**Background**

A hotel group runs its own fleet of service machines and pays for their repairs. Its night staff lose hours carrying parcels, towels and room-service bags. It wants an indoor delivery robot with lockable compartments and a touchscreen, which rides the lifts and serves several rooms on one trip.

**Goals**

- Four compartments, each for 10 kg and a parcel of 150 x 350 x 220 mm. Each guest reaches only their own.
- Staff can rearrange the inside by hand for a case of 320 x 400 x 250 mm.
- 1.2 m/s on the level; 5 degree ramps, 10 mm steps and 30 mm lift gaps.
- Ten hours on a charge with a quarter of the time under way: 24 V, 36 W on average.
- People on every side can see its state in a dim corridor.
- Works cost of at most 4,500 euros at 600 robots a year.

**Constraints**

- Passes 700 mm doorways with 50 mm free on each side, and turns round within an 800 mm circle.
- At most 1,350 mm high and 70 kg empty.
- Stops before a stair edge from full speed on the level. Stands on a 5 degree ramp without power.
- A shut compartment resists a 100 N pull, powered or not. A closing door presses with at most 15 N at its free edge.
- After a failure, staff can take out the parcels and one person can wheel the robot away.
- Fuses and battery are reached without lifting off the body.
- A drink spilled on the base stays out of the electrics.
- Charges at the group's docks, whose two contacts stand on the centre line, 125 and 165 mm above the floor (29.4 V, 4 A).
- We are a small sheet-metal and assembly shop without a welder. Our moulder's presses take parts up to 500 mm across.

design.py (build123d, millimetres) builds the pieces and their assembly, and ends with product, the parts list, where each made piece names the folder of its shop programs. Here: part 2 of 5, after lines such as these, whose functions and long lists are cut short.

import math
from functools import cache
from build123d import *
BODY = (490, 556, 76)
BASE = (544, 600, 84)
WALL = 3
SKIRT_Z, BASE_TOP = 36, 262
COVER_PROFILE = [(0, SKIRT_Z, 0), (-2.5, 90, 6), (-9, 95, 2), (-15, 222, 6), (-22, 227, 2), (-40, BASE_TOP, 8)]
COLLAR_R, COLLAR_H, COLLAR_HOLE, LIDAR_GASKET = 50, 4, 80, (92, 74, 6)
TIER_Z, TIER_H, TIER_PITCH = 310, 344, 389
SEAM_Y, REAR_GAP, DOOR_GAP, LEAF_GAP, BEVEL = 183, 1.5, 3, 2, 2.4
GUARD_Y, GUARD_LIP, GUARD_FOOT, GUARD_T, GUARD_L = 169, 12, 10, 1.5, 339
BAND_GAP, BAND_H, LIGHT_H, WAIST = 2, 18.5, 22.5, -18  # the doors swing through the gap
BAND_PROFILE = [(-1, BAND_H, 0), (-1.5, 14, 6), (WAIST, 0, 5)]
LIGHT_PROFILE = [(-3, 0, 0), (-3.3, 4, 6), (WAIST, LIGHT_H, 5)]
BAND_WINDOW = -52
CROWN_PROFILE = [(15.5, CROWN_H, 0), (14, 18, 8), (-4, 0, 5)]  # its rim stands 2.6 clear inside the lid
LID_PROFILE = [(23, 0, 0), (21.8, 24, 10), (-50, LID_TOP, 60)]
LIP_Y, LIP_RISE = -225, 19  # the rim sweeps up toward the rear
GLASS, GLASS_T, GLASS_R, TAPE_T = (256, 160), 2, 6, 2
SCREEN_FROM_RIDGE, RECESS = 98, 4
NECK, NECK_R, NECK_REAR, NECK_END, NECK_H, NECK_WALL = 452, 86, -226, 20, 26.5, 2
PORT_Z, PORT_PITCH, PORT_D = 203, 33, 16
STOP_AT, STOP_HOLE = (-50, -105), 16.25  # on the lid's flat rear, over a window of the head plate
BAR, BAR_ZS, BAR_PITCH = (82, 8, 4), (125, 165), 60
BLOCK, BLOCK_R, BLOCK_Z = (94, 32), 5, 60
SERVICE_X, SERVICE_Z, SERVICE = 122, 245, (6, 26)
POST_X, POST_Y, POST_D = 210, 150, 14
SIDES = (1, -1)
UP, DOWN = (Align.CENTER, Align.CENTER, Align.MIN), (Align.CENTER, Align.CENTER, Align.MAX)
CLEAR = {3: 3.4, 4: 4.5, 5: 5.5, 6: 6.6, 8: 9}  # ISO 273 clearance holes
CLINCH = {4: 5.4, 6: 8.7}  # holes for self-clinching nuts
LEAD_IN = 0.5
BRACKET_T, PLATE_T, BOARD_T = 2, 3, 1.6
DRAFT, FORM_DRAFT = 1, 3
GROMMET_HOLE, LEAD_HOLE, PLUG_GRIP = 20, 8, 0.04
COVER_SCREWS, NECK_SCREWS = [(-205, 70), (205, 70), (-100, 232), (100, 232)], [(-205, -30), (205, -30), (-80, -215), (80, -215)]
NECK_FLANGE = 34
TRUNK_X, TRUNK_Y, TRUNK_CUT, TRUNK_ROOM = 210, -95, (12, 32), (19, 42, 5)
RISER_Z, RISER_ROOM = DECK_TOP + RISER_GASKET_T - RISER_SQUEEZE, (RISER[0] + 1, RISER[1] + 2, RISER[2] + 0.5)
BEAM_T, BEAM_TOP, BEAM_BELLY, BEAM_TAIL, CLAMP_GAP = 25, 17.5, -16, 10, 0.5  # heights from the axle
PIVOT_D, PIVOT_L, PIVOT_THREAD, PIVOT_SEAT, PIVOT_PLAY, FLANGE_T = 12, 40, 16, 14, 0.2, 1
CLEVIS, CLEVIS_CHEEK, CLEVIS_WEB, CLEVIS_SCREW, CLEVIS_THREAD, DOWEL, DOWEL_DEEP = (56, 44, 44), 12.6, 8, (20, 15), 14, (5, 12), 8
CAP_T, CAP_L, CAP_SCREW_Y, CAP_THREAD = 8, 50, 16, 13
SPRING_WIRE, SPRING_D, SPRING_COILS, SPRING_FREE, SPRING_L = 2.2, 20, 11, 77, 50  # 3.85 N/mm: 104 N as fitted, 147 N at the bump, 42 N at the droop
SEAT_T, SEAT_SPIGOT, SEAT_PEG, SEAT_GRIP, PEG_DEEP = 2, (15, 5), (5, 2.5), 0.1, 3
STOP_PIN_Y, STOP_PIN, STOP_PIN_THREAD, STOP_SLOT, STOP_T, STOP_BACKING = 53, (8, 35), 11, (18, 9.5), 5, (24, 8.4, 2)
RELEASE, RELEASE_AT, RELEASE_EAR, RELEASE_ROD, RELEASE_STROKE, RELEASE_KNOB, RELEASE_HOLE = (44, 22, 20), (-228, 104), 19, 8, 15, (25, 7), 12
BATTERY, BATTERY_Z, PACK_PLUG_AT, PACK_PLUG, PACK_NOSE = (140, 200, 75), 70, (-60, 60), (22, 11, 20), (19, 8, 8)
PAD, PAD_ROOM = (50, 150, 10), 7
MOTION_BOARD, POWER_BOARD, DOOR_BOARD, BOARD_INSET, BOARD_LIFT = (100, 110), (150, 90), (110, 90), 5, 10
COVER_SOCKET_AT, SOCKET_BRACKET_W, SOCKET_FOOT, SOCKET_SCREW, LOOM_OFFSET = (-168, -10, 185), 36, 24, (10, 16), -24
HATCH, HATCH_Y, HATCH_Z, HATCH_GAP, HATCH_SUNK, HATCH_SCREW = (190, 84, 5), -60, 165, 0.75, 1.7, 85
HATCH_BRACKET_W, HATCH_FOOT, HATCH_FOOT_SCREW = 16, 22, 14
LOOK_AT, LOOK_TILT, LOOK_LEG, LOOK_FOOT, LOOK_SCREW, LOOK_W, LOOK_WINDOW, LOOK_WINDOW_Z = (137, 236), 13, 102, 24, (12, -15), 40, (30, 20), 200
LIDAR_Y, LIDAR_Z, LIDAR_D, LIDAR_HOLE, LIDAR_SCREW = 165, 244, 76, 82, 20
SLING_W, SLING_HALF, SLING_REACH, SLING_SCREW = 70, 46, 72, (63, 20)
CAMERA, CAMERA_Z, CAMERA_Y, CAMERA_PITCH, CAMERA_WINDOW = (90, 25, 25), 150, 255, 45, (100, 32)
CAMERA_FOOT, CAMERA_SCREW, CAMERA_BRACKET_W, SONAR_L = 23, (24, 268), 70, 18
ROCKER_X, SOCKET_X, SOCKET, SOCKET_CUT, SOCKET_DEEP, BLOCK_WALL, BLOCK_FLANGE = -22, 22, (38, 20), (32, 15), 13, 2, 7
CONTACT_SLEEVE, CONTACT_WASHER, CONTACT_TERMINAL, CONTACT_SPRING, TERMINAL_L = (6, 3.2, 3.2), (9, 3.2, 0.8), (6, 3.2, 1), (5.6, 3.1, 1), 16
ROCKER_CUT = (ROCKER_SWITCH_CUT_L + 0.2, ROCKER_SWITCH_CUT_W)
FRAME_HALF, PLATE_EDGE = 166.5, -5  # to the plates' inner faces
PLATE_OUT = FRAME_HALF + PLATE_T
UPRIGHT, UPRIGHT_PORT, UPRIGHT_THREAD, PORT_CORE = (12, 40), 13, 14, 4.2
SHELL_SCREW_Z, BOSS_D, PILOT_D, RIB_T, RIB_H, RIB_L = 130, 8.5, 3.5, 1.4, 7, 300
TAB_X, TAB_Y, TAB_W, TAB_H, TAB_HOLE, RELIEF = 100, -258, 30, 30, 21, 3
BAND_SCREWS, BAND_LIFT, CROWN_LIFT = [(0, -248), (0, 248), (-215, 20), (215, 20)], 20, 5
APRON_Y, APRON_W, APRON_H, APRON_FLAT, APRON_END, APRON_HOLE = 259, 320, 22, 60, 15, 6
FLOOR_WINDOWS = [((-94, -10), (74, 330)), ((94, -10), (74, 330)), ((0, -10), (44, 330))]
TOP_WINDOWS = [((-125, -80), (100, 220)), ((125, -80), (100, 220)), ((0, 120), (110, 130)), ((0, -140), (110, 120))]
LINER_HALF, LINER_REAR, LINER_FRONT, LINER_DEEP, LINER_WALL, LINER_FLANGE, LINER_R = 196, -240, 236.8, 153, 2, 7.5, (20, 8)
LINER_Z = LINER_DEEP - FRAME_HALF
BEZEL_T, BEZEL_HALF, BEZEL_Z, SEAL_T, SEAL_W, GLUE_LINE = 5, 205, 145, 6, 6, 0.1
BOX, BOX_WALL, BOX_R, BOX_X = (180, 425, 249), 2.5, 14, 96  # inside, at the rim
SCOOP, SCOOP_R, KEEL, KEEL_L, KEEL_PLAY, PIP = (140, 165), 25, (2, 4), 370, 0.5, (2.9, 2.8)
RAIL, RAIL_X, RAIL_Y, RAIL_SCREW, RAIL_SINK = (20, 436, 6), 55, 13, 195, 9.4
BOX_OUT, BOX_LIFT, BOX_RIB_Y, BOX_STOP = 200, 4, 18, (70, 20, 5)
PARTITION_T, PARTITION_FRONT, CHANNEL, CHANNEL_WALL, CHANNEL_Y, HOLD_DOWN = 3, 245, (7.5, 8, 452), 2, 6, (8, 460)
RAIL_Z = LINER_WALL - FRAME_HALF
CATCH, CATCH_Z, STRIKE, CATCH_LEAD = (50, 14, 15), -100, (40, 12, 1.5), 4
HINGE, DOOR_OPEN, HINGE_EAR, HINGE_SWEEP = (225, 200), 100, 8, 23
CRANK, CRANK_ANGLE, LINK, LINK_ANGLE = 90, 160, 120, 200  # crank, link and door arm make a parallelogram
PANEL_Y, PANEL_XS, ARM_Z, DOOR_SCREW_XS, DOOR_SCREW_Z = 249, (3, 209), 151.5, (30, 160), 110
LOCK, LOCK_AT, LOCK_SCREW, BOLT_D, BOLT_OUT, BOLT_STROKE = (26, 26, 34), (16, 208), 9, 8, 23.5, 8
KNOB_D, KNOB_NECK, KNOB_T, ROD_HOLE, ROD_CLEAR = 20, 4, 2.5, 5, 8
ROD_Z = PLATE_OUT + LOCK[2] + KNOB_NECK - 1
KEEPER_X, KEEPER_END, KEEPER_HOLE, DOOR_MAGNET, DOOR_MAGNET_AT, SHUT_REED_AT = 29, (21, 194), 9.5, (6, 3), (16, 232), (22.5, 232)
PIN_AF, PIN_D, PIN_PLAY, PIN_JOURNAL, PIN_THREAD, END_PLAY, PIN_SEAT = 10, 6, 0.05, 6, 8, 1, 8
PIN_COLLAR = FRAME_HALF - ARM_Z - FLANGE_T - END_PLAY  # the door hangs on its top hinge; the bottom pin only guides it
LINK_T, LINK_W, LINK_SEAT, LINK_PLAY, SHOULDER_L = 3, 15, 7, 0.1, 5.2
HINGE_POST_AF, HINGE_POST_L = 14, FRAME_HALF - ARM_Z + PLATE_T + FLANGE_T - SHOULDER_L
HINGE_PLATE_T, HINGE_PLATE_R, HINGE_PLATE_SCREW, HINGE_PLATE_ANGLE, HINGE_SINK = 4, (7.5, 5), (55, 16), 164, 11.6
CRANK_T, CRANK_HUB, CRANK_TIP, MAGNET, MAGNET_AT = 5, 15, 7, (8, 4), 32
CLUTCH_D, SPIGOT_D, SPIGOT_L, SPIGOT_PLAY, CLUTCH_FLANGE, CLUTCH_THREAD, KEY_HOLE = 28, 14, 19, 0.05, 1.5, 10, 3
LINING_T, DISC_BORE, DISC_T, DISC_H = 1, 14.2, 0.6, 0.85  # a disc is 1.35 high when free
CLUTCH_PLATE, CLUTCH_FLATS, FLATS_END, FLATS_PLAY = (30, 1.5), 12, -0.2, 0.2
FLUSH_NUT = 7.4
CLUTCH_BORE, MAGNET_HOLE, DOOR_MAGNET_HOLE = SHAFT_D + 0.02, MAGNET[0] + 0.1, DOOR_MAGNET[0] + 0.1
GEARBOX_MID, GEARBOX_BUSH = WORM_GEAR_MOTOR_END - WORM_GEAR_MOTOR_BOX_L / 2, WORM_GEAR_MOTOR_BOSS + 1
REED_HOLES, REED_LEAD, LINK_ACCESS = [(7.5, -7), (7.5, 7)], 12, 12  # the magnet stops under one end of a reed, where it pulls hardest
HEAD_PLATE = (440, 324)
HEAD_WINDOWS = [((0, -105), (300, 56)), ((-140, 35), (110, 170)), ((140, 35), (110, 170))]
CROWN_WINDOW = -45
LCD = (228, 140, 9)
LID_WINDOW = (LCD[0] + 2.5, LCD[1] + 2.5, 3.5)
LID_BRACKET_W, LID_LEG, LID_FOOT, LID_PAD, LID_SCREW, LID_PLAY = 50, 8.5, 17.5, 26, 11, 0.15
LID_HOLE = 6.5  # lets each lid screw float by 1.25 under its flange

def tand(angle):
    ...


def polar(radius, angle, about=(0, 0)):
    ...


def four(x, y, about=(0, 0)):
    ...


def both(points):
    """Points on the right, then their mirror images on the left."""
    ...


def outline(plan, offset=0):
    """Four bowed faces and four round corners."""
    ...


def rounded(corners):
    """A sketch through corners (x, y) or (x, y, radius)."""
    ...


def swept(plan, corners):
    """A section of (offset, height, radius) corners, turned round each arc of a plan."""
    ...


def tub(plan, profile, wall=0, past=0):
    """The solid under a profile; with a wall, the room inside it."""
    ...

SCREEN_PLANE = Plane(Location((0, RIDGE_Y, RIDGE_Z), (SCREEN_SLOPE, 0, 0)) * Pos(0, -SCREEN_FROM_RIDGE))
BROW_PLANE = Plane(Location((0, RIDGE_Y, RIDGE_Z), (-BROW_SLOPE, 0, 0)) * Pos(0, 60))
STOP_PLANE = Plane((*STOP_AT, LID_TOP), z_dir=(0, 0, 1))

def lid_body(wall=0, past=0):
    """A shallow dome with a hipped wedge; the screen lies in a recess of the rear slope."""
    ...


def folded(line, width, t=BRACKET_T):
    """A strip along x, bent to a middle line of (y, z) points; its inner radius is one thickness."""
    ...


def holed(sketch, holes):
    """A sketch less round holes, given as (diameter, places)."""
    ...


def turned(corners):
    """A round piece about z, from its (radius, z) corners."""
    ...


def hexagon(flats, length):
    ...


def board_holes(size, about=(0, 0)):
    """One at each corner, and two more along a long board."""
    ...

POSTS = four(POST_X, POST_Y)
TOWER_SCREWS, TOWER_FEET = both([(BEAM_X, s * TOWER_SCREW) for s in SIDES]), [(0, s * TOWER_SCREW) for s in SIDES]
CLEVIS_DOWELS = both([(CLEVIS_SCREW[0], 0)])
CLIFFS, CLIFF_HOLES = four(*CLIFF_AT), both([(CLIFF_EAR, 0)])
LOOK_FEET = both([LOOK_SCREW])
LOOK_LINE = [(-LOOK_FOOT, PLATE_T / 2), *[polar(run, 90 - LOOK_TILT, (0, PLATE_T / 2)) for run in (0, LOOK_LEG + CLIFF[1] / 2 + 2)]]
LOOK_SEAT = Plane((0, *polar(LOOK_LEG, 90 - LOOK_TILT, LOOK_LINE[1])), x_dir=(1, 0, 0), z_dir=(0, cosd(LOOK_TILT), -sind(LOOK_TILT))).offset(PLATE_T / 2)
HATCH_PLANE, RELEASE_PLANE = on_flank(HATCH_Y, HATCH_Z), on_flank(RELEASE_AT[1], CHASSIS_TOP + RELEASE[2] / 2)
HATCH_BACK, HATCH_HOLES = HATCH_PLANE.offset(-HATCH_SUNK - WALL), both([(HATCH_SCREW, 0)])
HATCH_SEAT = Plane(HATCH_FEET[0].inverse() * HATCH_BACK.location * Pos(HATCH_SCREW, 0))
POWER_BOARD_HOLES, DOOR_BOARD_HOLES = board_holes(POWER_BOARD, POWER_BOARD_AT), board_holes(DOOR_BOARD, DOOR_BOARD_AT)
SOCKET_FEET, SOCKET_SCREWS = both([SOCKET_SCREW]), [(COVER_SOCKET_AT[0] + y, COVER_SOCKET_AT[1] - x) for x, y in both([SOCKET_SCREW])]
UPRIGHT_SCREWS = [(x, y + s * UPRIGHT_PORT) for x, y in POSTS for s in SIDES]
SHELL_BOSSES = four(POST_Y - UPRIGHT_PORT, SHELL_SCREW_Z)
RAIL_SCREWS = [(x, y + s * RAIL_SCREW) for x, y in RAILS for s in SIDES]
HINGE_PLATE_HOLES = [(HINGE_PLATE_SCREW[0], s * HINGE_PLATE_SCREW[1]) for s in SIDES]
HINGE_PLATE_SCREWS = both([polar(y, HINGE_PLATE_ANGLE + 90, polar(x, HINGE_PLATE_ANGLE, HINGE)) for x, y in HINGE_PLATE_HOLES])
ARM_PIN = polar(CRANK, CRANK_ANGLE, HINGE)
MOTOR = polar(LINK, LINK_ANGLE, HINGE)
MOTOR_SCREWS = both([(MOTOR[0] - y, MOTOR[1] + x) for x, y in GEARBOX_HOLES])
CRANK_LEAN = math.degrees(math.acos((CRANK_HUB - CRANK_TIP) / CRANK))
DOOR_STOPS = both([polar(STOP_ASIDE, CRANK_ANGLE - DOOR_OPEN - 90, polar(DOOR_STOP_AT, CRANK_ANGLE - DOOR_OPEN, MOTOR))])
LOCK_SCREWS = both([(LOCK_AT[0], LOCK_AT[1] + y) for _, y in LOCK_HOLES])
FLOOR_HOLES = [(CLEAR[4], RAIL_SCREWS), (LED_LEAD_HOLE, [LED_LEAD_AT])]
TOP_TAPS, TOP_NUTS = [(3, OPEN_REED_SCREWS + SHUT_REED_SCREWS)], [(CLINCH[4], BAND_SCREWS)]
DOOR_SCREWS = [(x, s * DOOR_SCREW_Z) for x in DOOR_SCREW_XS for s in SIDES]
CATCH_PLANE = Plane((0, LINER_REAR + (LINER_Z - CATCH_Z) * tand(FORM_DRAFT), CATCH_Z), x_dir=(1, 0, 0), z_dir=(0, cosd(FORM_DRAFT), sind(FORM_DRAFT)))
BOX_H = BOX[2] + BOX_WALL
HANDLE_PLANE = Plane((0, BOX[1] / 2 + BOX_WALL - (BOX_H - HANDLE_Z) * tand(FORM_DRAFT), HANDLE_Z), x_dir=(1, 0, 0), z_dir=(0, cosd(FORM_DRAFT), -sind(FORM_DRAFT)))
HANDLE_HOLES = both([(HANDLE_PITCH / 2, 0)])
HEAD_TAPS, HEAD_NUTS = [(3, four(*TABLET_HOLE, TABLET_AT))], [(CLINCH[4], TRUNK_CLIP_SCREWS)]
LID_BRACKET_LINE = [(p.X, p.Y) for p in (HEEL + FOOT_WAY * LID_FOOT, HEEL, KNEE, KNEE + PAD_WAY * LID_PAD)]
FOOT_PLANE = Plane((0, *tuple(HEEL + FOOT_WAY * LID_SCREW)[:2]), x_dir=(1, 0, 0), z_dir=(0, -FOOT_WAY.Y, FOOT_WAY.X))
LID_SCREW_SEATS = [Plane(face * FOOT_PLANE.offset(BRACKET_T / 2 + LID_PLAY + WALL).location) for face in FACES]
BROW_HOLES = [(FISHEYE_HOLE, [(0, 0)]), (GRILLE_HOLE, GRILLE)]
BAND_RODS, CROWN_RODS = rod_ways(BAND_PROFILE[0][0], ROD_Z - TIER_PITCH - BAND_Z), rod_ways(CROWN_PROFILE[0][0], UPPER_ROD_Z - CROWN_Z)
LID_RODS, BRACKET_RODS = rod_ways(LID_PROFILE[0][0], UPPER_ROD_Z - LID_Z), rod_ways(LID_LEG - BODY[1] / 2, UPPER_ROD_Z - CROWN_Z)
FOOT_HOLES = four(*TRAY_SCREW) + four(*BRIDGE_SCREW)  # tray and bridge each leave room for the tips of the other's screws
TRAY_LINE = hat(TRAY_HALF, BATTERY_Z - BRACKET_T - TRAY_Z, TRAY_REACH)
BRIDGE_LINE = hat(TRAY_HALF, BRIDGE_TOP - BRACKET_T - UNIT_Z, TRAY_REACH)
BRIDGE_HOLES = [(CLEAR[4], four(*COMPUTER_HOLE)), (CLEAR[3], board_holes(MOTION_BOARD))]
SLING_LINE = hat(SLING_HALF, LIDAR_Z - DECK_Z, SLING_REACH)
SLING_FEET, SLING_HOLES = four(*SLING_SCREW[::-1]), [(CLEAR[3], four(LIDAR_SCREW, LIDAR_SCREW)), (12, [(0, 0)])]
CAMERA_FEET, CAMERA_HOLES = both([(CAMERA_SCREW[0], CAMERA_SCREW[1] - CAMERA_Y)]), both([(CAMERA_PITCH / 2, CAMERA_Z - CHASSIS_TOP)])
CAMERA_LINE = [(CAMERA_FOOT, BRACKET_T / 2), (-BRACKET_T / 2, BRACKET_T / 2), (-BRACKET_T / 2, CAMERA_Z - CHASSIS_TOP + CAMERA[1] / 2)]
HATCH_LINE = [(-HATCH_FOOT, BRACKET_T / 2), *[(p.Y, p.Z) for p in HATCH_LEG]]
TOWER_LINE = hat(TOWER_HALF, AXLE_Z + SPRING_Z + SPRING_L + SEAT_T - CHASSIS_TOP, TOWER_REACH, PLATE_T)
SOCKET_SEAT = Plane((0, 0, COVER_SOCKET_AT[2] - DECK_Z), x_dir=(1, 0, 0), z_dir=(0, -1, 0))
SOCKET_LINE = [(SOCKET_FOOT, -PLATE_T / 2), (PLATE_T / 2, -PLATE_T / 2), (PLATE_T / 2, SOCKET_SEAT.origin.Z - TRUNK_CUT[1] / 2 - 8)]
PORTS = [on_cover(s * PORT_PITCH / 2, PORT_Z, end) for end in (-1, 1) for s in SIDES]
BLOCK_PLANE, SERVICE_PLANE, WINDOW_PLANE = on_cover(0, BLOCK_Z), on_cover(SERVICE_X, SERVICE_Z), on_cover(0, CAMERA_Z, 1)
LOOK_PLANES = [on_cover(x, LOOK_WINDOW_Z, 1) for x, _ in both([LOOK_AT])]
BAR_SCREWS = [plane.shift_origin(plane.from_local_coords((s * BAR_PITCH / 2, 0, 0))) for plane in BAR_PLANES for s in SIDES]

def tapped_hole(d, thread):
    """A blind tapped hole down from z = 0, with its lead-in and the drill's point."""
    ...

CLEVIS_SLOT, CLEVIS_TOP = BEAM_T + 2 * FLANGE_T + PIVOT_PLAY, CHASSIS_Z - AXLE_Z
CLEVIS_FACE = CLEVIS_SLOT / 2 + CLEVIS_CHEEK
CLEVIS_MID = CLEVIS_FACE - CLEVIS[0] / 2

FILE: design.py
@cache
def make_clevis():
    """The pivot runs along x through the origin: an ISO 7379 shoulder screw passes the outer cheek and is screwed into the inner one."""
    r, wall = PIVOT_D / 2, CLEVIS_SLOT / 2
    with BuildPart() as clevis:
        with BuildSketch(Plane.XY.offset(CLEVIS_TOP)):
            with Locations((CLEVIS_MID, 0)):
                RectangleRounded(*CLEVIS[:2], 2)
        extrude(amount=-CLEVIS[2])
        with Locations((0, 0, CLEVIS_TOP - CLEVIS_WEB)):
            Box(CLEVIS_SLOT, *CLEVIS[1:], align=DOWN, mode=Mode.SUBTRACT)
        with Locations(Rot(0, 90, 0)):
            add(turned([(0, wall), (r, wall), (r, CLEVIS_FACE - LEAD_IN), (r + LEAD_IN, CLEVIS_FACE), (0, CLEVIS_FACE)]), mode=Mode.SUBTRACT)
            Cylinder(10 / 2, CLEVIS[0], align=DOWN, mode=Mode.SUBTRACT)
        with Locations((0, 0, CLEVIS_TOP)):
            with Locations(*four(*CLEVIS_SCREW)):
                add(tapped_hole(6, CLEVIS_THREAD), mode=Mode.SUBTRACT)
            with Locations(*CLEVIS_DOWELS):
                Cylinder(DOWEL[0] / 2, DOWEL_DEEP, align=DOWN, mode=Mode.SUBTRACT)
                Cylinder(DOWEL[0] / 2 - 0.1, DOWEL_DEEP + 1, align=DOWN, mode=Mode.SUBTRACT)
    return clevis.part


@cache
def make_axle_cap():
    with BuildPart() as cap:
        with BuildSketch():
            RectangleRounded(BEAM_T, CAP_L, 3)
            with GridLocations(0, 2 * CAP_SCREW_Y, 1, 2):
                Circle(CLEAR[6] / 2, mode=Mode.SUBTRACT)
        extrude(amount=CAP_T)
    return cap.part


@cache
def make_stop_washer():
    with BuildPart() as washer:
        Cylinder(STOP_BACKING[0] / 2, STOP_T, align=UP)
        Hole((STOP_PIN[0] - 0.5) / 2)  # grips the stop pin
    return washer.part


def bracket(line, width, holes, t=BRACKET_T):
    """A bent strip with upright holes, given as (diameter, places)."""
    with BuildPart() as strip:
        add(folded(line, width, t))
        for d, places in holes:
            with Locations(*places):
                Hole(d / 2)
    return strip.part


@cache
def make_spring_tower():
    return bracket(TOWER_LINE, SPRING_D, [(CLEAR[4], TOWER_FEET), (SEAT_PEG[0], [(0, 0)])], PLATE_T)


@cache
def make_cliff_bracket():
    with BuildPart() as angle:
        add(bracket(LOOK_LINE, LOOK_W, [(CLEAR[4], LOOK_FEET)], PLATE_T))
        with Locations(LOOK_SEAT):
            Hole(LEAD_HOLE / 2, 2 * PLATE_T)
            with Locations(*CLIFF_HOLES):
                Hole(3 / 2, 2 * PLATE_T)
    return angle.part


@cache
def make_socket_bracket():
    """Hangs under the deck, behind the hatch."""
    with BuildPart() as angle:
        add(bracket(SOCKET_LINE, SOCKET_BRACKET_W, [(CLEAR[3], SOCKET_FEET)], PLATE_T))
        with Locations(SOCKET_SEAT):
            Box(*TRUNK_CUT, 4 * PLATE_T, mode=Mode.SUBTRACT)
    return angle.part


@cache
def make_battery_tray():
    return bracket(TRAY_LINE, BATTERY[0], [(CLEAR[4], FOOT_HOLES)])


@cache
def make_battery_bridge():
    return bracket(BRIDGE_LINE, BATTERY[0], [(CLEAR[4], FOOT_HOLES), *BRIDGE_HOLES])


@cache
def make_battery_pad():
    with BuildPart() as pad:
        with BuildSketch():
            RectangleRounded(*PAD[:2], 5)
        extrude(amount=PAD[2])
    return pad.part


@cache
def make_lidar_bracket():
    return bracket(SLING_LINE, SLING_W, [(CLEAR[3], SLING_FEET), *SLING_HOLES])


@cache
def make_camera_bracket():
    with BuildPart() as angle:
        add(bracket(CAMERA_LINE, CAMERA_BRACKET_W, [(CLEAR[4], CAMERA_FEET)]))
        with Locations(Plane.XZ):
            with Locations(*CAMERA_HOLES):
                Hole(CLEAR[3] / 2)
    return angle.part


@cache
def make_hatch_bracket():
    with BuildPart() as angle:
        add(bracket(HATCH_LINE, HATCH_BRACKET_W, [(CLEAR[4], [(0, -HATCH_FOOT_SCREW)])]))
        with Locations(HATCH_SEAT):
            Cylinder(CLINCH[4] / 2, 3 * BRACKET_T, mode=Mode.SUBTRACT)
    return angle.part


@cache
def make_hatch():
    with BuildPart() as hatch:
        with BuildSketch():
            RectangleRounded(HATCH[0] - 2 * HATCH_GAP, HATCH[1] - 2 * HATCH_GAP, HATCH[2] - HATCH_GAP)
            with Locations(*HATCH_HOLES):
                Circle(CLEAR[4] / 2, mode=Mode.SUBTRACT)
        extrude(amount=WALL)
    return hatch.part


def notched(window=None, room=TRUNK_ROOM):
    """The room round the trunk's connectors; with a window, a bay in its right side."""
    reach = 40 if window else 0
    with BuildSketch() as sketch:
        with Locations((TRUNK_X - reach / 2, TRUNK_Y)):
            RectangleRounded(room[0] + reach, *room[1:])
        if window:
            add(window)
    return sketch.sketch


def cover_body(wall=0, past=0):
    """The cover's outside, with the collar round the lidar; with a wall, the room inside it."""
    r, top, flank = COLLAR_R - wall * tand(45 / 2), BASE_TOP + COLLAR_H - wall, COLLAR_H + 1
    with BuildPart() as body:
        add(tub(BASE, COVER_PROFILE, wall, past))
        with Locations((0, LIDAR_Y)):
            add(turned([(0, top - flank), (r + flank, top - flank), (r, top, 2 * WALL - wall), (0, top)]))
    return body.part


def cover_windows():
    """The openings for the trunk's riser and the lidar."""
    with BuildSketch() as windows:
        add(notched(room=RISER_ROOM))
        with Locations((0, LIDAR_Y)):
            Circle(COLLAR_HOLE / 2)
    return windows.sketch


COVER_TOP_HOLES = [(POST_D + 1, POSTS), (CLEAR[4], COVER_SCREWS + NECK_SCREWS)]
COVER_PORTS = [(PORT_D, PORTS), (CONTACT_SLEEVE[0] + 0.2, BAR_SCREWS), (RELEASE_HOLE, [RELEASE_PLANE])]
COVER_CUTOUTS = [(BLOCK_PLANE, (BLOCK[0] + 0.6, BLOCK[1] + 0.6, BLOCK_R)), (WINDOW_PLANE, (*CAMERA_WINDOW, BLOCK_R)), (SERVICE_PLANE, (*SERVICE, 2.5)), (HATCH_PLANE, HATCH),
                 *[(plane, (*LOOK_WINDOW, BLOCK_R)) for plane in LOOK_PLANES]]


@cache
def make_base_cover():
    """Stands on the floor's origin, like the robot."""
    with BuildPart() as cover:
        add(cover_body())
        add(cover_body(WALL, 1), mode=Mode.SUBTRACT)
        with BuildSketch(Plane.XY.offset(BASE_TOP + COLLAR_H)):
            add(cover_windows())
            for d, places in COVER_TOP_HOLES:
                with Locations(*places):
                    Circle(d / 2)
        extrude(amount=-COLLAR_H - 2 * WALL, mode=Mode.SUBTRACT)
        for d, planes in COVER_PORTS:
            with Locations(*planes):
                Cylinder(d / 2, 4 * WALL, mode=Mode.SUBTRACT)
        for plane, size in COVER_CUTOUTS:
            with BuildSketch(plane):
                RectangleRounded(*size)
            extrude(amount=2 * WALL, both=True, mode=Mode.SUBTRACT)
    return cover.part


def neck_body(wall=0, past=0):
    """A shallow tray, drawn on past the screen's open end."""
    with BuildPart() as tray:
        with BuildSketch(Plane.XY.offset(NECK_H)):
            with Locations((0, NECK_REAR + wall)):
                RectangleRounded(NECK - 2 * wall, NECK_END - NECK_REAR + NECK_R + 10, NECK_R - wall, align=(Align.CENTER, Align.MIN))
        extrude(amount=wall - NECK_H, taper=FORM_DRAFT)
        fillet(tray.faces().sort_by(Axis.Z)[0].edges(), 2 * NECK_WALL - wall)
        if past:
            extrude(tray.faces().sort_by(Axis.Z)[-1], amount=past, taper=-FORM_DRAFT)
    return tray.part


def neck_window():
    with BuildSketch() as window:
        with Locations((0, NECK_REAR + NECK_FLANGE)):
            RectangleRounded(NECK - 2 * NECK_FLANGE, NECK_END - NECK_REAR + NECK_R, NECK_R - NECK_FLANGE, align=(Align.CENTER, Align.MIN))
    return notched(window.sketch, RISER_ROOM)


NECK_HOLES = [(POST_D + 0.5, POSTS[:2]), (CLEAR[4], NECK_SCREWS)]


@cache
def make_slot_screen():
    """Black to the eye and clear to the lidar's infrared."""
    with BuildPart() as screen:
        add(neck_body())
        add(neck_body(NECK_WALL, 1), mode=Mode.SUBTRACT)
        split(bisect_by=Plane.XZ.offset(-NECK_END), keep=Keep.TOP)
        with BuildSketch():
            add(neck_window())
            for d, places in NECK_HOLES:
                with Locations(*places):
                    Circle(d / 2)
        extrude(amount=2 * NECK_WALL, mode=Mode.SUBTRACT)
    return screen.part


BLOCK_DEEP = WALL + 3


def block_room():
    """The hollow behind the charging block's face."""
    with BuildPart() as room:
        with BuildSketch(Plane.XY.offset(-BLOCK_WALL)):
            RectangleRounded(BLOCK[0] - 2 * BLOCK_WALL, BLOCK[1] - 2 * BLOCK_WALL, BLOCK_R - BLOCK_WALL)
        extrude(amount=-BLOCK_DEEP, taper=-DRAFT)
    return room.part


@cache
def make_charging_block():
    """Its face lies flush in the skirt on z = 0; the flange follows the skirt's inside."""
    with BuildPart() as block:
        with BuildSketch(Plane.XY.offset(-BLOCK_DEEP)):
            RectangleRounded(BLOCK[0] + 2 * BLOCK_FLANGE, BLOCK[1] + 2 * BLOCK_FLANGE, BLOCK_R + BLOCK_FLANGE)
        extrude(amount=BLOCK_DEEP, taper=DRAFT)
        add(BLOCK_PLANE.to_local_coords(tub(BASE, COVER_PROFILE, WALL, 1)), mode=Mode.INTERSECT)
        with BuildSketch():
            RectangleRounded(*BLOCK, BLOCK_R)
        extrude(amount=-BLOCK_DEEP + 1, taper=-DRAFT)
        add(block_room(), mode=Mode.SUBTRACT)
        with Locations((ROCKER_X, 0)):  # rocker switch 21 x 15
            Box(*ROCKER_CUT, BLOCK_DEEP, mode=Mode.SUBTRACT)
        with Locations((SOCKET_X, 0)):  # XT60 panel socket
            Box(*SOCKET_CUT, BLOCK_DEEP, mode=Mode.SUBTRACT)
    return block.part


@cache
def make_contact_bar():
    with BuildPart() as bar:
        with BuildSketch():
            SlotOverall(*BAR[:2])
        extrude(amount=BAR[2])
        chamfer(bar.edges().group_by(Axis.Z)[-1], LEAD_IN)
        with GridLocations(BAR_PITCH, 0, 2, 1):
            Hole(3 / 2)
    return bar.part


def pane(window):
    with BuildPart() as sheet:
        with BuildSketch():
            RectangleRounded(window[0] - 0.4, window[1] - 0.4, BLOCK_R - 0.2)
        extrude(amount=WALL)
    return sheet.part


@cache
def make_camera_window():
    return pane(CAMERA_WINDOW)


@cache
def make_cliff_window():
    return pane(LOOK_WINDOW)


# ================================================================ Bands
def band(profile, window, holes):
    """A formed ring with a flat flange; holes as (diameter, places)."""
    with BuildPart() as ring:
        add(tub(BODY, profile))
        add(tub(BODY, profile, WALL, 1), mode=Mode.SUBTRACT)
        with BuildSketch(Plane.XY.offset(profile[-1][1])):
            add(band_window(window) if window else notched())
            for d, places in holes:
                with Locations(*places):
                    Circle(d / 2)
        extrude(amount=2 * WALL, both=True, mode=Mode.SUBTRACT)
    return ring.part


def band_window(offset):
    return notched(outline(BODY, offset))


BAND_HOLES = [(POST_D + 1, POSTS), (CLEAR[4], BAND_SCREWS)]
CROWN_HOLES = [(CLEAR[4], BAND_SCREWS), (POST_D + 1, POSTS)]


@cache
def make_lower_trim():
    return band(BAND_PROFILE, None, BAND_HOLES)


@cache
def make_middle_band():
    with BuildPart() as ring:
        add(band(BAND_PROFILE, BAND_WINDOW, BAND_HOLES))
        with Locations(*BAND_RODS):  # the release rod's holes
            Hole(ROD_HOLE / 2, -WAIST)
    return ring.part


@cache
def make_light_band():
    return band(LIGHT_PROFILE, BAND_WINDOW, BAND_HOLES)


@cache
def make_top_band():
    with BuildPart() as crown:
        add(band(CROWN_PROFILE, CROWN_WINDOW, CROWN_HOLES))
        with Locations(*LID_SCREW_SEATS):  # the lid's screws
            Cylinder(LID_HOLE / 2, 3 * WALL, mode=Mode.SUBTRACT)
        with Locations(*CROWN_RODS):  # the release rod's holes
            Hole(ROD_CLEAR / 2, 2 * WALL)
    return crown.part


# ================================================================ Module: made pieces
TAB_ROOT, APRON_ROOT = TAB_Y + 2 * PLATE_T, APRON_Y - 2 * PLATE_T


def plate_sketch(windows, holes):
    """A module's plate without its two tabs: notches let the doors' rear edges swing in."""
    with BuildSketch() as sweep_room:
        with Locations(HINGE):
            Circle(HINGE_SWEEP)
            Circle(HINGE_EAR, mode=Mode.SUBTRACT)
        add(rounded([HINGE, *[polar(2 * HINGE_SWEEP, a, HINGE) for a in (-155, -90, -25)]]), mode=Mode.INTERSECT)
        mirror(about=Plane.YZ)
    shared = [(CLEAR[6], POSTS), (CLEAR[5], UPRIGHT_SCREWS + both([HINGE]))]
    with BuildSketch() as sketch:
        add(holed(outline(BODY, PLATE_EDGE), shared + holes))
        add(sweep_room.sketch, mode=Mode.SUBTRACT)
        with Locations((TRUNK_X, TRUNK_Y)):
            Rectangle(*TRUNK_CUT, mode=Mode.SUBTRACT)
        for at, size in windows:
            with Locations(at):
                RectangleRounded(*size, 12, mode=Mode.SUBTRACT)
        for x in (-TAB_X, TAB_X):
            with Locations((x, TAB_ROOT)):
                Rectangle(TAB_W + 2 * RELIEF, 40, align=(Align.CENTER, Align.MAX), mode=Mode.SUBTRACT)
                with GridLocations(TAB_W + RELIEF, 0, 2, 1):
                    SlotCenterToCenter(RELIEF, RELIEF, rotation=90, mode=Mode.SUBTRACT)
    return sketch.sketch


def floor_sketch():
    """The floor plate without its tabs and its apron."""
    with BuildSketch() as sketch:
        add(plate_sketch(FLOOR_WINDOWS, FLOOR_HOLES))
        with Locations((0, APRON_ROOT)):
            Rectangle(APRON_W + 2 * RELIEF, 40, align=(Align.CENTER, Align.MIN), mode=Mode.SUBTRACT)
            with GridLocations(APRON_W + RELIEF, 0, 2, 1):
                SlotCenterToCenter(RELIEF, RELIEF, rotation=90, mode=Mode.SUBTRACT)
        fillet(sketch.vertices().group_by(Axis.Y)[-1], RELIEF)
    return sketch.sketch


def apron_sketch():
    """The apron below its bend, with the release rod's holes; y runs down from the plate's upper face."""
    side = [(APRON_W / 2, 2 * PLATE_T, 0), (APRON_W / 2, APRON_END, RELIEF), (APRON_FLAT / 2, APRON_H, 0)]
    blank = rounded(side + [(-x, y, radius) for x, y, radius in side[::-1]])
    return holed(blank, [(APRON_HOLE, both([(LOCK_AT[0], TIER_PITCH - FRAME_HALF - ROD_Z)]))])


def module_plate(sketch, way):
    """Its outer face lies on z = 0; the plate and its tabs, which carry the rear shell, go that way from there."""
    t = PLATE_T
    line = [(TAB_ROOT + t, way * t / 2), (TAB_Y + t / 2, way * t / 2), (TAB_Y + t / 2, way * TAB_H)]
    with BuildPart() as plate:
        with BuildSketch():
            add(sketch)
        extrude(amount=way * t, dir=(0, 0, 1))
        with GridLocations(2 * TAB_X, 0, 2, 1):
            add(folded(line, TAB_W, t))
        with Locations(Plane.XZ.offset(-TAB_Y)):
            with Locations(*both([(TAB_X, way * TAB_HOLE)])):
                Hole(CLEAR[4] / 2, 2 * t)
    return plate.part


TOP_HOLES = [(GEARBOX_BUSH, both([MOTOR])), (CLEAR[3], MOTOR_SCREWS + DOOR_BOARD_HOLES + HINGE_PLATE_SCREWS + LOCK_SCREWS), (CLEAR[4], DOOR_STOPS),
             (LINK_ACCESS, both([ARM_PIN])), (BOLT_D + 0.4, both([LOCK_AT]))]


@cache
def make_floor_plate():
    with BuildPart() as plate:
        add(module_plate(floor_sketch(), 1))
        with BuildSketch(Plane.XZ.offset(-APRON_ROOT)):
            Rectangle(APRON_W, PLATE_T, align=(Align.CENTER, Align.MIN))
        revolve(axis=Axis((0, APRON_ROOT, -PLATE_T), (-1, 0, 0)), revolution_arc=90)
        with BuildSketch(Plane((0, APRON_Y, PLATE_T), x_dir=(1, 0, 0), z_dir=(0, 1, 0))):
            add(apron_sketch())
        extrude(amount=PLATE_T, dir=(0, -1, 0))
        with Locations(*[(x, y, PLATE_T) for x, y in BAND_SCREWS]):  # ISO 10642 M4, flush so that the liner slides over them
            CounterSinkHole(CLEAR[4] / 2, RAIL_SINK / 2, counter_sink_angle=90)
    return plate.part

@cache
def make_top_plate():
    return module_plate(plate_sketch(TOP_WINDOWS, TOP_HOLES + TOP_TAPS + TOP_NUTS), -1)


def upright_section():
    """A bore for the tie rod between two screw ports."""
    with BuildSketch() as section:
        RectangleRounded(*UPRIGHT, 1.5)
        with GridLocations(UPRIGHT[0], UPRIGHT_PORT + 1, 2, 2):
            Circle(2.5, mode=Mode.SUBTRACT)
        Circle(7 / 2, mode=Mode.SUBTRACT)
        with GridLocations(0, 2 * UPRIGHT_PORT, 1, 2):
            Circle(PORT_CORE / 2, mode=Mode.SUBTRACT)
    return section.sketch


@cache
def make_upright():
    with BuildPart() as upright:
        with BuildSketch():
            add(upright_section())
        extrude(amount=FRAME_HALF, both=True)
        with Locations(*[(0, y, z) for y, z in four(UPRIGHT_PORT, FRAME_HALF - UPRIGHT_THREAD / 2)]):
            Cylinder(5 / 2, UPRIGHT_THREAD, mode=Mode.SUBTRACT)
        with Locations(Plane.YZ):
            with GridLocations(0, 2 * SHELL_SCREW_Z, 1, 2):
                with Locations((-UPRIGHT_PORT, 0)):
                    Hole(CLEAR[4] / 2)
    return upright.part


@cache
def skin_ring():
    """The wall of a whole tier, with bevelled edges; shells and doors are cut from it."""
    h = TIER_H / 2
    return swept(BODY, [(-WALL, -h), (-BEVEL, -h), (0, BEVEL - h), (0, h - BEVEL), (-BEVEL, h), (-WALL, h)])


@cache
def tier_room(offset, height=TIER_H):
    with BuildPart() as room:
        with BuildSketch():
            add(outline(BODY, offset))
        extrude(amount=height / 2, both=True)
    return room.part


def shell(box, seat, bosses, ribs):
    """The skin inside a box (x0, x1, y0, y1). Screw bosses rise to the plane seat, which looks outward; upright ribs stand at places along its x."""
    x0, x1, y0, y1 = box
    skin_at = lambda u, v: tier_room(-WALL).find_intersection_points(Axis(seat.from_local_coords((u, v, -50)), seat.z_dir))
    depth = lambda u, v: max(seat.to_local_coords(p).Z for p, _ in skin_at(u, v))
    with BuildPart() as inside:
        with BuildSketch(seat):
            with Locations(*bosses):
                Circle(BOSS_D / 2)
        extrude(amount=40, taper=-DRAFT / 2)
        for u in ribs:
            with BuildSketch(seat.offset(depth(u, 0) - RIB_H)):
                with Locations((u, 0)):
                    Rectangle(RIB_T, RIB_L)
            extrude(amount=2 * RIB_H, taper=-DRAFT)
        add(tier_room(-WALL / 2), mode=Mode.INTERSECT)
    with BuildPart() as piece:
        add(skin_ring())
        with Locations(((x0 + x1) / 2, (y0 + y1) / 2)):
            Box(x1 - x0, y1 - y0, 2 * TIER_H, mode=Mode.INTERSECT)
        add(inside.part)
        for u, v in bosses:
            with BuildSketch(seat):
                with Locations((u, v)):
                    Circle(PILOT_D / 2)
            extrude(amount=depth(u, v) - 0.5, taper=DRAFT / 2, mode=Mode.SUBTRACT)
    return piece.part


REAR_SEAT = Plane((0, TAB_Y, 0), x_dir=(1, 0, 0), z_dir=(0, -1, 0))
SIDE_SEAT = Plane((POST_X + UPRIGHT[0] / 2, 0, 0), x_dir=(0, 1, 0), z_dir=(1, 0, 0))
DOOR_SEAT = Plane((0, PANEL_Y, 0), x_dir=(1, 0, 0), z_dir=(0, 1, 0))
REAR_BOSSES = four(TAB_X, PLATE_OUT - TAB_HOLE)


@cache
def make_rear_shell():
    return shell((-BODY[0], BODY[0], -BODY[1], -SEAM_Y - REAR_GAP / 2), REAR_SEAT, REAR_BOSSES, (-150, -100, -35, 35, 100, 150))


@cache
def make_side_shell():
    """The right one; turned over, it is the left one."""
    return shell((0, BODY[0], REAR_GAP / 2 - SEAM_Y, GUARD_Y), SIDE_SEAT, SHELL_BOSSES, (UPRIGHT_PORT - POST_Y, -45, 45, POST_Y - UPRIGHT_PORT))


def guard_section():
    """A Z whose foot is bonded inside the side shell; x runs outward from the shell's inner edge, and the lip lies flush with the skin."""
    t, web = GUARD_T, 0.3
    return rounded([(-t, -GUARD_FOOT), (0, -GUARD_FOOT), (0, web), (WALL, web), (WALL, GUARD_LIP, 0.6), (WALL - t, GUARD_LIP, 0.6), (WALL - t, web + t, 0.8), (-t, web + t, 0.8)])


@cache
def make_finger_guard():
    with BuildPart() as guard:
        with BuildSketch():
            add(guard_section())
        extrude(amount=GUARD_L / 2, both=True)
    return guard.part


@cache
def make_door_skin():
    return shell((LEAF_GAP / 2, BODY[0], SEAM_Y + DOOR_GAP / 2, BODY[1]), DOOR_SEAT, DOOR_SCREWS, (*DOOR_SCREW_XS, sum(DOOR_SCREW_XS) / 2))


ARM_ROOT = PANEL_Y - 2 * PLATE_T
ARM_FROM = {1: 128, -1: 193}


def arm_sketch(way):
    """The door frame's top (1) or bottom (-1) arm, from its bend to the hinge; the top one carries the door and the link."""
    x, y = HINGE
    inner = [(ARM_FROM[1], ARM_PIN[1] - 8, 8)] if way > 0 else [(ARM_FROM[-1], y + 26, 6)]
    corners = [(ARM_FROM[way], ARM_ROOT), (PANEL_XS[1], ARM_ROOT), (PANEL_XS[1], ARM_ROOT - 3), (x - 1, y + 25, 20), (x + HINGE_EAR + 1.5, y - HINGE_EAR, 7.5), (x - 10, y - HINGE_EAR, 7.5)]
    return holed(rounded(corners + inner), [(PIN_SEAT, [HINGE]), *([(FLUSH_NUT, [ARM_PIN])] if way > 0 else [])])


def keeper_sketch():
    """The tongue at the door's free edge. Behind its hole is a land on which the bolt rests while the door is ajar."""
    corners = [(PANEL_XS[0], ARM_ROOT), (KEEPER_X, ARM_ROOT), (KEEPER_X, LOCK_AT[1], 10), (*KEEPER_END, 4), (PANEL_XS[0], KEEPER_END[1], 4)]
    return holed(rounded(corners), [(KEEPER_HOLE, [LOCK_AT]), (DOOR_MAGNET_HOLE, [DOOR_MAGNET_AT])])


def door_arms():
    """Each arm of the door frame: top (1) or bottom (-1), the ends of its bend, and its sketch."""
    return [*[(way, (ARM_FROM[way], PANEL_XS[1]), arm_sketch(way)) for way in SIDES], (1, (PANEL_XS[0], KEEPER_X), keeper_sketch())]


def panel_sketch():
    """The door's inner panel, in x and z."""
    half = ARM_Z - 2 * PLATE_T
    return holed(rounded([(PANEL_XS[0], -half, 5), (PANEL_XS[1], -half), (PANEL_XS[1], half), (PANEL_XS[0], half)]), [(CLEAR[4], DOOR_SCREWS)])


@cache
def make_right_door_frame():
    t = PLATE_T
    with BuildPart() as frame:
        with BuildSketch(Plane.XZ.offset(-PANEL_Y)):
            add(panel_sketch())
        extrude(amount=t, dir=(0, -1, 0))
        for way, (start, end), arm in door_arms():
            z = way * (ARM_Z - t / 2)
            with Locations(((start + end) / 2, 0)):
                add(folded([(ARM_ROOT - 1, z), (PANEL_Y - t / 2, z), (PANEL_Y - t / 2, z - way * 3 * t)], end - start, t))
            with BuildSketch(Plane.XY.offset(z)):
                add(arm)
            extrude(amount=t / 2, both=True)
    return frame.part


@cache
def make_left_door_frame():
    with BuildPart() as frame:
        add(mirror(make_right_door_frame(), about=Plane.YZ, mode=Mode.PRIVATE))
    return frame.part


PIN_R = (PIN_D - PIN_PLAY) / 2
PIN_L = PIN_COLLAR + PIN_JOURNAL


@cache
def make_hinge_pin():
    with BuildPart() as pin:
        add(hexagon(PIN_AF, PIN_COLLAR))
        add(turned([(0, PIN_COLLAR), (PIN_R, PIN_COLLAR), (PIN_R, PIN_L - LEAD_IN), (PIN_R - LEAD_IN, PIN_L), (0, PIN_L)]))
        with Locations(Rot(180, 0, 0)):
            add(tapped_hole(5, PIN_THREAD), mode=Mode.SUBTRACT)
    return pin.part


@cache
def make_hinge_post():
    with BuildPart() as post:
        add(hexagon(HINGE_POST_AF, HINGE_POST_L))
        Hole(5 / 2)
    return post.part


def hinge_plate_sketch():
    """A triangle round the hinge and its two screws."""
    nose, tail = HINGE_PLATE_R
    x, y = HINGE_PLATE_SCREW
    lean = math.degrees(math.atan2(y, x) + math.acos((nose - tail) / math.hypot(x, y)))
    a, b, c = polar(nose, lean), polar(tail, lean, (x, y)), (x + tail, y)
    low = lambda point: (point[0], -point[1])
    with BuildSketch() as sketch:
        with BuildLine():
            ThreePointArc(low(a), (-nose, 0), a)
            Line(a, b)
            RadiusArc(b, c, tail)
            Line(c, low(c))
            RadiusArc(low(c), low(b), tail)
            Line(low(b), low(a))
        make_face()
    return sketch.sketch


@cache
def make_hinge_plate():
    with BuildPart() as plate:
        with BuildSketch():
            add(holed(hinge_plate_sketch(), [(3, HINGE_PLATE_HOLES)]))
        extrude(amount=HINGE_PLATE_T, dir=(0, 0, 1))
        with Locations((0, 0, HINGE_PLATE_T)):
            CounterSinkHole(CLEAR[5] / 2, HINGE_SINK / 2, counter_sink_angle=90)  # ISO 10642 M5
    return plate.part


SPIGOT_R = (SPIGOT_D - SPIGOT_PLAY) / 2
CLUTCH_FACE = CRANK_T + LINING_T
SPIGOT_END, CLUTCH_TOP = CLUTCH_FACE - SPIGOT_L, CLUTCH_FACE + CLUTCH_FLANGE
SPIGOT_OUTLINE = [(SPIGOT_R - LEAD_IN, SPIGOT_END), (SPIGOT_R, SPIGOT_END + LEAD_IN), (SPIGOT_R, CLUTCH_FACE), (CLUTCH_D / 2, CLUTCH_FACE)]


@cache
def make_clutch_hub():
    """The crank's underside lies on z = 0; the spigot ends in a thread M14 x 1."""
    r = CLUTCH_BORE / 2  # a slip fit on the gearmotor's 6 mm shaft
    with BuildPart() as hub:
        add(turned([(r, SPIGOT_END), *SPIGOT_OUTLINE, (CLUTCH_D / 2, CLUTCH_TOP), (r + LEAD_IN, CLUTCH_TOP), (r, CLUTCH_TOP - LEAD_IN)]))
        with Locations(Location((0, 0, CRANK_T / 2), (0, -90, 0))):  # set screw, onto the shaft's flat
            Cylinder(4 / 2, SPIGOT_D, align=UP, mode=Mode.SUBTRACT)
        with Locations(*[(0, s * (CLUTCH_FLATS + SPIGOT_D) / 2, FLATS_END) for s in SIDES]):  # flats that key the pressure plate
            Box(SPIGOT_D, SPIGOT_D, SPIGOT_L, align=DOWN, mode=Mode.SUBTRACT)
    return hub.part


@cache
def make_clutch_plate():
    with BuildPart() as plate:
        Cylinder(CLUTCH_PLATE[0] / 2, CLUTCH_PLATE[1], align=UP)
        with BuildSketch():
            Circle(DISC_BORE / 2)
            Rectangle(CLUTCH_D, CLUTCH_FLATS + FLATS_PLAY, mode=Mode.INTERSECT)
        extrude(amount=CLUTCH_PLATE[1], mode=Mode.SUBTRACT)
    return plate.part


def crank_sketch():
    a, b = polar(CRANK_HUB, CRANK_LEAN), polar(CRANK_TIP, CRANK_LEAN, (CRANK, 0))
    with BuildSketch() as sketch:
        with BuildLine():
            ThreePointArc(a, (-CRANK_HUB, 0), (a[0], -a[1]))
            Line((a[0], -a[1]), (b[0], -b[1]))
            ThreePointArc((b[0], -b[1]), (CRANK + CRANK_TIP, 0), b)
            Line(b, a)
        make_face()
    return sketch.sketch


@cache
def make_crank():
    with BuildPart() as crank:
        with BuildSketch():
            add(holed(crank_sketch(), [(MAGNET_HOLE, [(MAGNET_AT, 0)]), (4, [(CRANK, 0)])]))
        extrude(amount=CRANK_T)
        with Locations((0, 0, CRANK_T)):
            CounterSinkHole(SPIGOT_D / 2, SPIGOT_D / 2 + LEAD_IN, counter_sink_angle=90)  # H7 on the clutch hub
        with Locations(Location((0, 0, CRANK_T / 2), (0, -90, 0))):  # lets a key reach the hub's set screw
            Cylinder(KEY_HOLE / 2, CRANK_HUB, align=UP, mode=Mode.SUBTRACT)
    return crank.part


@cache
def make_link():
    with BuildPart() as link:
        with BuildSketch():
            SlotCenterToCenter(LINK, LINK_W)
        extrude(amount=LINK_T)
        with Locations(Rot(180, 0, 0)):
            with GridLocations(LINK, 0, 2, 1):
                CounterSinkHole(LINK_SEAT / 2, LINK_SEAT / 2 + LEAD_IN, counter_sink_angle=90)  # H7 for the bushes
    return link.part


def liner_body(wall, past=0):
    """Half a bay, below its parting on z = 0 and drawn on past its mouth; wall 0 is the inside."""
    with BuildPart() as half:
        with BuildSketch():
            with Locations((0, LINER_REAR - wall)):
                RectangleRounded(2 * (LINER_HALF + wall), LINER_FRONT - LINER_REAR + 40, LINER_R[0] + wall, align=(Align.CENTER, Align.MIN))
        extrude(amount=LINER_WALL - LINER_DEEP - wall, taper=FORM_DRAFT)
        fillet(half.faces().sort_by(Axis.Z)[0].edges(), LINER_R[1] + wall)
        if past:
            extrude(half.faces().sort_by(Axis.Z)[-1], amount=past, taper=-FORM_DRAFT)
    return half.part


@cache
def make_liner_roof():
    with BuildPart() as half:
        add(liner_body(LINER_WALL))
        with BuildSketch():  # the flange by which the halves are cemented
            with Locations((0, LINER_REAR - LINER_FLANGE)):
                Rectangle(2 * (LINER_HALF + LINER_FLANGE), LINER_FRONT - LINER_REAR + 20, align=(Align.CENTER, Align.MIN))
        extrude(amount=-LINER_WALL)
        add(liner_body(0, 1), mode=Mode.SUBTRACT)
        split(bisect_by=Plane.XZ.offset(-LINER_FRONT), keep=Keep.TOP)
    return half.part


CATCH_LEADS = [Plane(CATCH_PLANE.from_local_coords((s * BOX_X, 0, 0)) - (0, 0, LINER_Z), x_dir=(1, 0, 0), z_dir=CATCH_PLANE.z_dir) for s in SIDES]


@cache
def make_liner_floor():
    with BuildPart() as half:
        add(make_liner_roof())
        with Locations(*RAIL_SCREWS):
            Hole(CLEAR[4] / 2)
        with Locations(*CATCH_LEADS):
            Cylinder(CATCH_LEAD / 2, 4 * LINER_WALL, mode=Mode.SUBTRACT)
    return half.part


def mouth_edge(out=0):
    """The right half of the bay's mouth, from the sill up, so far outside the liner's inner face."""
    top = LINER_Z + LINER_DEEP - LINER_WALL
    half = lambda z: LINER_HALF + out - abs(z - LINER_Z) * tand(FORM_DRAFT)
    return [(half(-BEZEL_Z), -BEZEL_Z, 2), (half(LINER_Z), LINER_Z, 0), (half(top + out), top + out, LINER_R[1] + out)]


def mouth_frame(outer, t):
    """A frame round the mouth; it is open below, where the boxes slide out."""
    right = outer[::-1] + mouth_edge()
    with BuildPart() as frame:
        with BuildSketch():
            add(rounded(right + [(-x, z, r) for x, z, r in right[::-1]]))
        extrude(amount=t, dir=(0, 0, 1))
    return frame.part


@cache
def make_bezel():
    return mouth_frame([(BEZEL_HALF, -BEZEL_Z, 2), (BEZEL_HALF, BEZEL_Z, 5)], BEZEL_T)


@cache
def make_door_seal():
    """Soft foam that cushions the shut doors and is not watertight. A door squeezes it by 1.9 with 0.7 N m."""
    return mouth_frame(mouth_edge(SEAL_W), SEAL_T)


@cache
def make_rail():
    with BuildPart() as rail:
        Box(*RAIL, align=UP)
        with Locations(*[(0, s * RAIL_SCREW, RAIL[2]) for s in SIDES]):
            CounterSinkHole(4 / 2, RAIL_SINK / 2, counter_sink_angle=90)  # ISO 10642 M4, screwed in as studs that find the floor's holes
    return rail.part


@cache
def make_box_stop():
    with BuildPart() as stop:
        with BuildSketch():
            RectangleRounded(*BOX_STOP[:2], 3)
        extrude(amount=BOX_STOP[2])
    return stop.part


@cache
def make_partition():
    """Drawn in the module's y and z; its rear edge follows the liner's draft."""
    low, high = RAIL_Z + CHANNEL_WALL, 2 * LINER_Z - RAIL_Z - CHANNEL_WALL - 1
    rear = [(LINER_REAR + abs(z - LINER_Z) * tand(FORM_DRAFT), z, r) for z, r in ((high, 12), (LINER_Z, 0), (low, 12))]
    with BuildPart() as partition:
        with BuildSketch():
            add(rounded([*rear, (PARTITION_FRONT, low, 5), (PARTITION_FRONT, high, 5)]))
        extrude(amount=PARTITION_T, dir=(0, 0, 1))
    return partition.part


@cache
def make_partition_channel():
    width, height, length = CHANNEL
    with BuildPart() as channel:
        with BuildSketch():
            Rectangle(width, height, align=(Align.CENTER, Align.MIN))
            with Locations((0, CHANNEL_WALL)):
                Rectangle(width - 2 * CHANNEL_WALL, height, align=(Align.CENTER, Align.MIN), mode=Mode.SUBTRACT)
        extrude(amount=length / 2, both=True)
    return channel.part


@cache
def make_hold_down():
    """Runs over a box's rim, so that the drawn box can't tip."""
    with BuildPart() as bar:
        Box(HOLD_DOWN[0], *HOLD_DOWN)
    return bar.part


def box_body(wall=0, past=0):
    """The box's outside; with a wall, its inside."""
    with BuildPart() as body:
        for z in (wall, BOX_H + past):
            with BuildSketch(Plane.XY.offset(z)):
                drop = BOX_H - z
                RectangleRounded(BOX[0] + 2 * (BOX_WALL - wall - drop * tand(DRAFT)), BOX[1] + 2 * (BOX_WALL - wall - drop * tand(FORM_DRAFT)), BOX_R - wall)
        loft(ruled=True)
        fillet(body.faces().sort_by(Axis.Z)[0].edges(), 2 * BOX_WALL - wall)
    return body.part


def box_scoop():
    """The opening in the box's front, through which a guest reaches in."""
    half, deep = SCOOP[0] / 2, SCOOP[1]
    with BuildPart() as scoop:
        with BuildSketch(Plane.XZ.offset(-BOX[1] / 2)):
            add(rounded([(-half, BOX_H + 1), (15 - half, BOX_H - deep, SCOOP_R), (half - 15, BOX_H - deep, SCOOP_R), (half, BOX_H + 1)]))
        extrude(amount=20, both=True)
    return scoop.part


def box_moulding():
    """The box as it leaves the mould."""
    with BuildPart() as box:
        add(box_body())
        add(box_body(BOX_WALL, 1), mode=Mode.SUBTRACT)
        add(box_scoop(), mode=Mode.SUBTRACT)
        with BuildSketch():  # keels that run between the rails, and the stop rib with its gussets
            span = 2 * (RAIL_X - RAIL[0] / 2 - KEEL_PLAY) - KEEL[0]
            with GridLocations(span, 0, 2, 1):
                SlotOverall(KEEL_L, KEEL[0], rotation=90)
            with Locations((0, BOX_RIB_Y)):
                Rectangle(span, KEEL[0], align=(Align.CENTER, Align.MAX))
                with GridLocations(span / 5, 0, 4, 1):
                    Rectangle(KEEL[0], 4 * KEEL[1], align=(Align.CENTER, Align.MAX))
        extrude(amount=-KEEL[1], taper=3 * DRAFT)
        Cone(PIP[1], PIP[0], KEEL[1], align=DOWN)  # what is left of the sprue
    return box.part


@cache
def make_box():
    with BuildPart() as box:
        add(box_moulding())
        with Locations(HANDLE_PLANE):  # the handle's holes lie across the pull, and are drilled
            with Locations(*HANDLE_HOLES):
                Cylinder(CLEAR[4] / 2, 3 * BOX_WALL, mode=Mode.SUBTRACT)
    return box.part


@cache
def make_strike():
    with BuildPart() as strike:
        with BuildSketch():
            RectangleRounded(*STRIKE[:2], 2)
        extrude(amount=STRIKE[2])
    return strike.part


# ================================================================ Head: made pieces
@cache
def make_head_plate():
    with BuildPart() as plate:
        with BuildSketch():
            add(holed(RectangleRounded(*HEAD_PLATE, 8, mode=Mode.PRIVATE), [(CLEAR[6], POSTS), *HEAD_TAPS, *HEAD_NUTS]))
            for at, size in HEAD_WINDOWS:
                with Locations(at):
                    RectangleRounded(*size, 12, mode=Mode.SUBTRACT)
        extrude(amount=PLATE_T)
    return plate.part


@cache
def make_lid_bracket():
    with BuildPart() as strap:
        add(folded(LID_BRACKET_LINE, LID_BRACKET_W))
        with Locations(FOOT_PLANE):
            Cylinder(CLINCH[4] / 2, 2 * BRACKET_T, mode=Mode.SUBTRACT)
        with Locations(*BRACKET_RODS):  # the release rod passes the front one
            Hole(ROD_CLEAR / 2, BRACKET_T)
    return strap.part


LIP_ANGLE = math.degrees(math.atan(LIP_RISE / (BODY[1] / 2 + LID_PROFILE[0][0] + LIP_Y)))


@cache
def make_lid():
    with BuildPart() as lid:
        add(lid_body())
        add(lid_body(WALL, 1), mode=Mode.SUBTRACT)
        split(bisect_by=Plane(Location((0, LIP_Y, 0), (-LIP_ANGLE, 0, 0))), keep=Keep.TOP)
        with BuildSketch(SCREEN_PLANE):  # the display's back passes here
            RectangleRounded(*LID_WINDOW)
        extrude(amount=-RECESS - 2 * WALL, mode=Mode.SUBTRACT)
        with Locations(BROW_PLANE):  # fisheye camera, speaker grille and vent
            for d, places in BROW_HOLES:
                with Locations(*places):
                    Hole(d / 2, 2 * WALL)
        with Locations(STOP_PLANE):  # stop button
            Hole(STOP_HOLE / 2, 2 * WALL)
        with Locations(*LID_RODS):  # the release rod's holes
            Hole(ROD_HOLE / 2, 2 * WALL)
    return lid.part


@cache
def make_screen_tape():
    with BuildPart() as tape:
        with BuildSketch():
            RectangleRounded(GLASS[0] - 2, GLASS[1] - 2, GLASS_R - 1)
            RectangleRounded(LCD[0] + 2, LCD[1] + 5, 3, mode=Mode.SUBTRACT)
        extrude(amount=TAPE_T)
    return tape.part


# ================================================================ Circuit boards
def bare_board(size):
    with BuildPart() as board:
        with BuildSketch():
            add(holed(Rectangle(*size, mode=Mode.PRIVATE), [(3.2, board_holes(size))]))
        extrude(amount=BOARD_T)
    return board.part


@cache
def make_power_board():
    return bare_board(POWER_BOARD)


@cache
def make_motion_board():
    return bare_board(MOTION_BOARD)


@cache
def make_door_board():
    return bare_board(DOOR_BOARD)


# ================================================================ Bought: fasteners
SOCKET_HEAD = {6: (10, 5), 8: (13, 6)}  # ISO 4762: head, key
BUTTON_HEAD = {3: (5.7, 1.65, 2), 4: (7.6, 2.2, 2.5), 5: (9.5, 2.75, 3), 6: (10.5, 3.3, 4), 8: (14, 4.4, 5)}  # ISO 7380: head, height, key


def screw(d, length, head, key):
    """A shank under the corners of a head, with a hexagon socket."""
    tip, top = 0.12 * d, max(z for _, z, *_ in head)
    with BuildPart() as piece:
        add(turned([(0, -length), (d / 2 - tip, -length), (d / 2, tip - length), *head, (0, top)]))
        with BuildSketch(Plane.XY.offset(top)):
            RegularPolygon(key / 2, 6, major_radius=False)
        extrude(amount=-0.5 * key, mode=Mode.SUBTRACT)
    return piece.part


@cache
def make_cap_screw(d, length):
    head, key = SOCKET_HEAD[d]
    return screw(d, length, [(d / 2, 0), (head / 2, 0), (head / 2, 0.9 * d), (0.45 * head, d)], key)


@cache
def make_button_screw(d, length):
    head, high, key = BUTTON_HEAD[d]
    return screw(d, length, [(d / 2, 0), (head / 2, 0), (head / 2, 0.15 * high), (0.43 * head, 0.55 * high), (0.65 * key, high)], key)


@cache
def make_sunk_screw(d, length):  # ISO 10642
    return screw(d, length, [(d / 2, -0.62 * d), (1.12 * d, 0)], BUTTON_HEAD[d][2])


@cache
def make_set_screw():  # ISO 4026 M4 x 4
    return screw(4, 4, [(2, 0)], 2)


@cache
def make_tapping_screw(length):  # ISO 7049 ST4.2
    with BuildPart() as piece:
        add(turned([(0, -length), (0.4, -length), (2.1, 3.4 - length), (2.1, 0), (4, 0), (4, 2), (2.6, 3.4), (0, 3.4)]))
        with Locations((0, 0, 3.4)):
            Box(4, 0.9, 3, mode=Mode.SUBTRACT)
            Box(0.9, 4, 3, mode=Mode.SUBTRACT)
    return piece.part


@cache
def make_shoulder_screw(d):
    """Its shoulder is 1 wider than its thread, which is as long as the shoulder is wide."""
    r, head, top = (d + 0.98) / 2, (d + 5) / 2, SHOULDER_L + 4
    return screw(d, d + 1, [(d / 2, 0), (r, 0), (r, SHOULDER_L), (head, SHOULDER_L), (head, top - 0.4), (head - 0.4, top)], BUTTON_HEAD[d][2])


@cache
def make_fit_screw(shoulder, length, d, thread):  # ISO 7379
    r, head, top = shoulder / 2 - 0.02, {8: 13, 12: 18}[shoulder] / 2, length + {8: 5.5, 12: 8}[shoulder]
    return screw(d, thread, [(d / 2, 0), (r - 0.3, 0), (r, 0.3), (r, length), (head, length), (head, top - 0.5), (head - 0.5, top)], shoulder / 2)


@cache
def make_flanged_screw():  # ISO 7380-2 M4 x 8
    return screw(4, 8, [(2, 0), (4.7, 0), (4.7, 0.8), (3.6, 0.8), (1.7, 2.2)], 2.5)
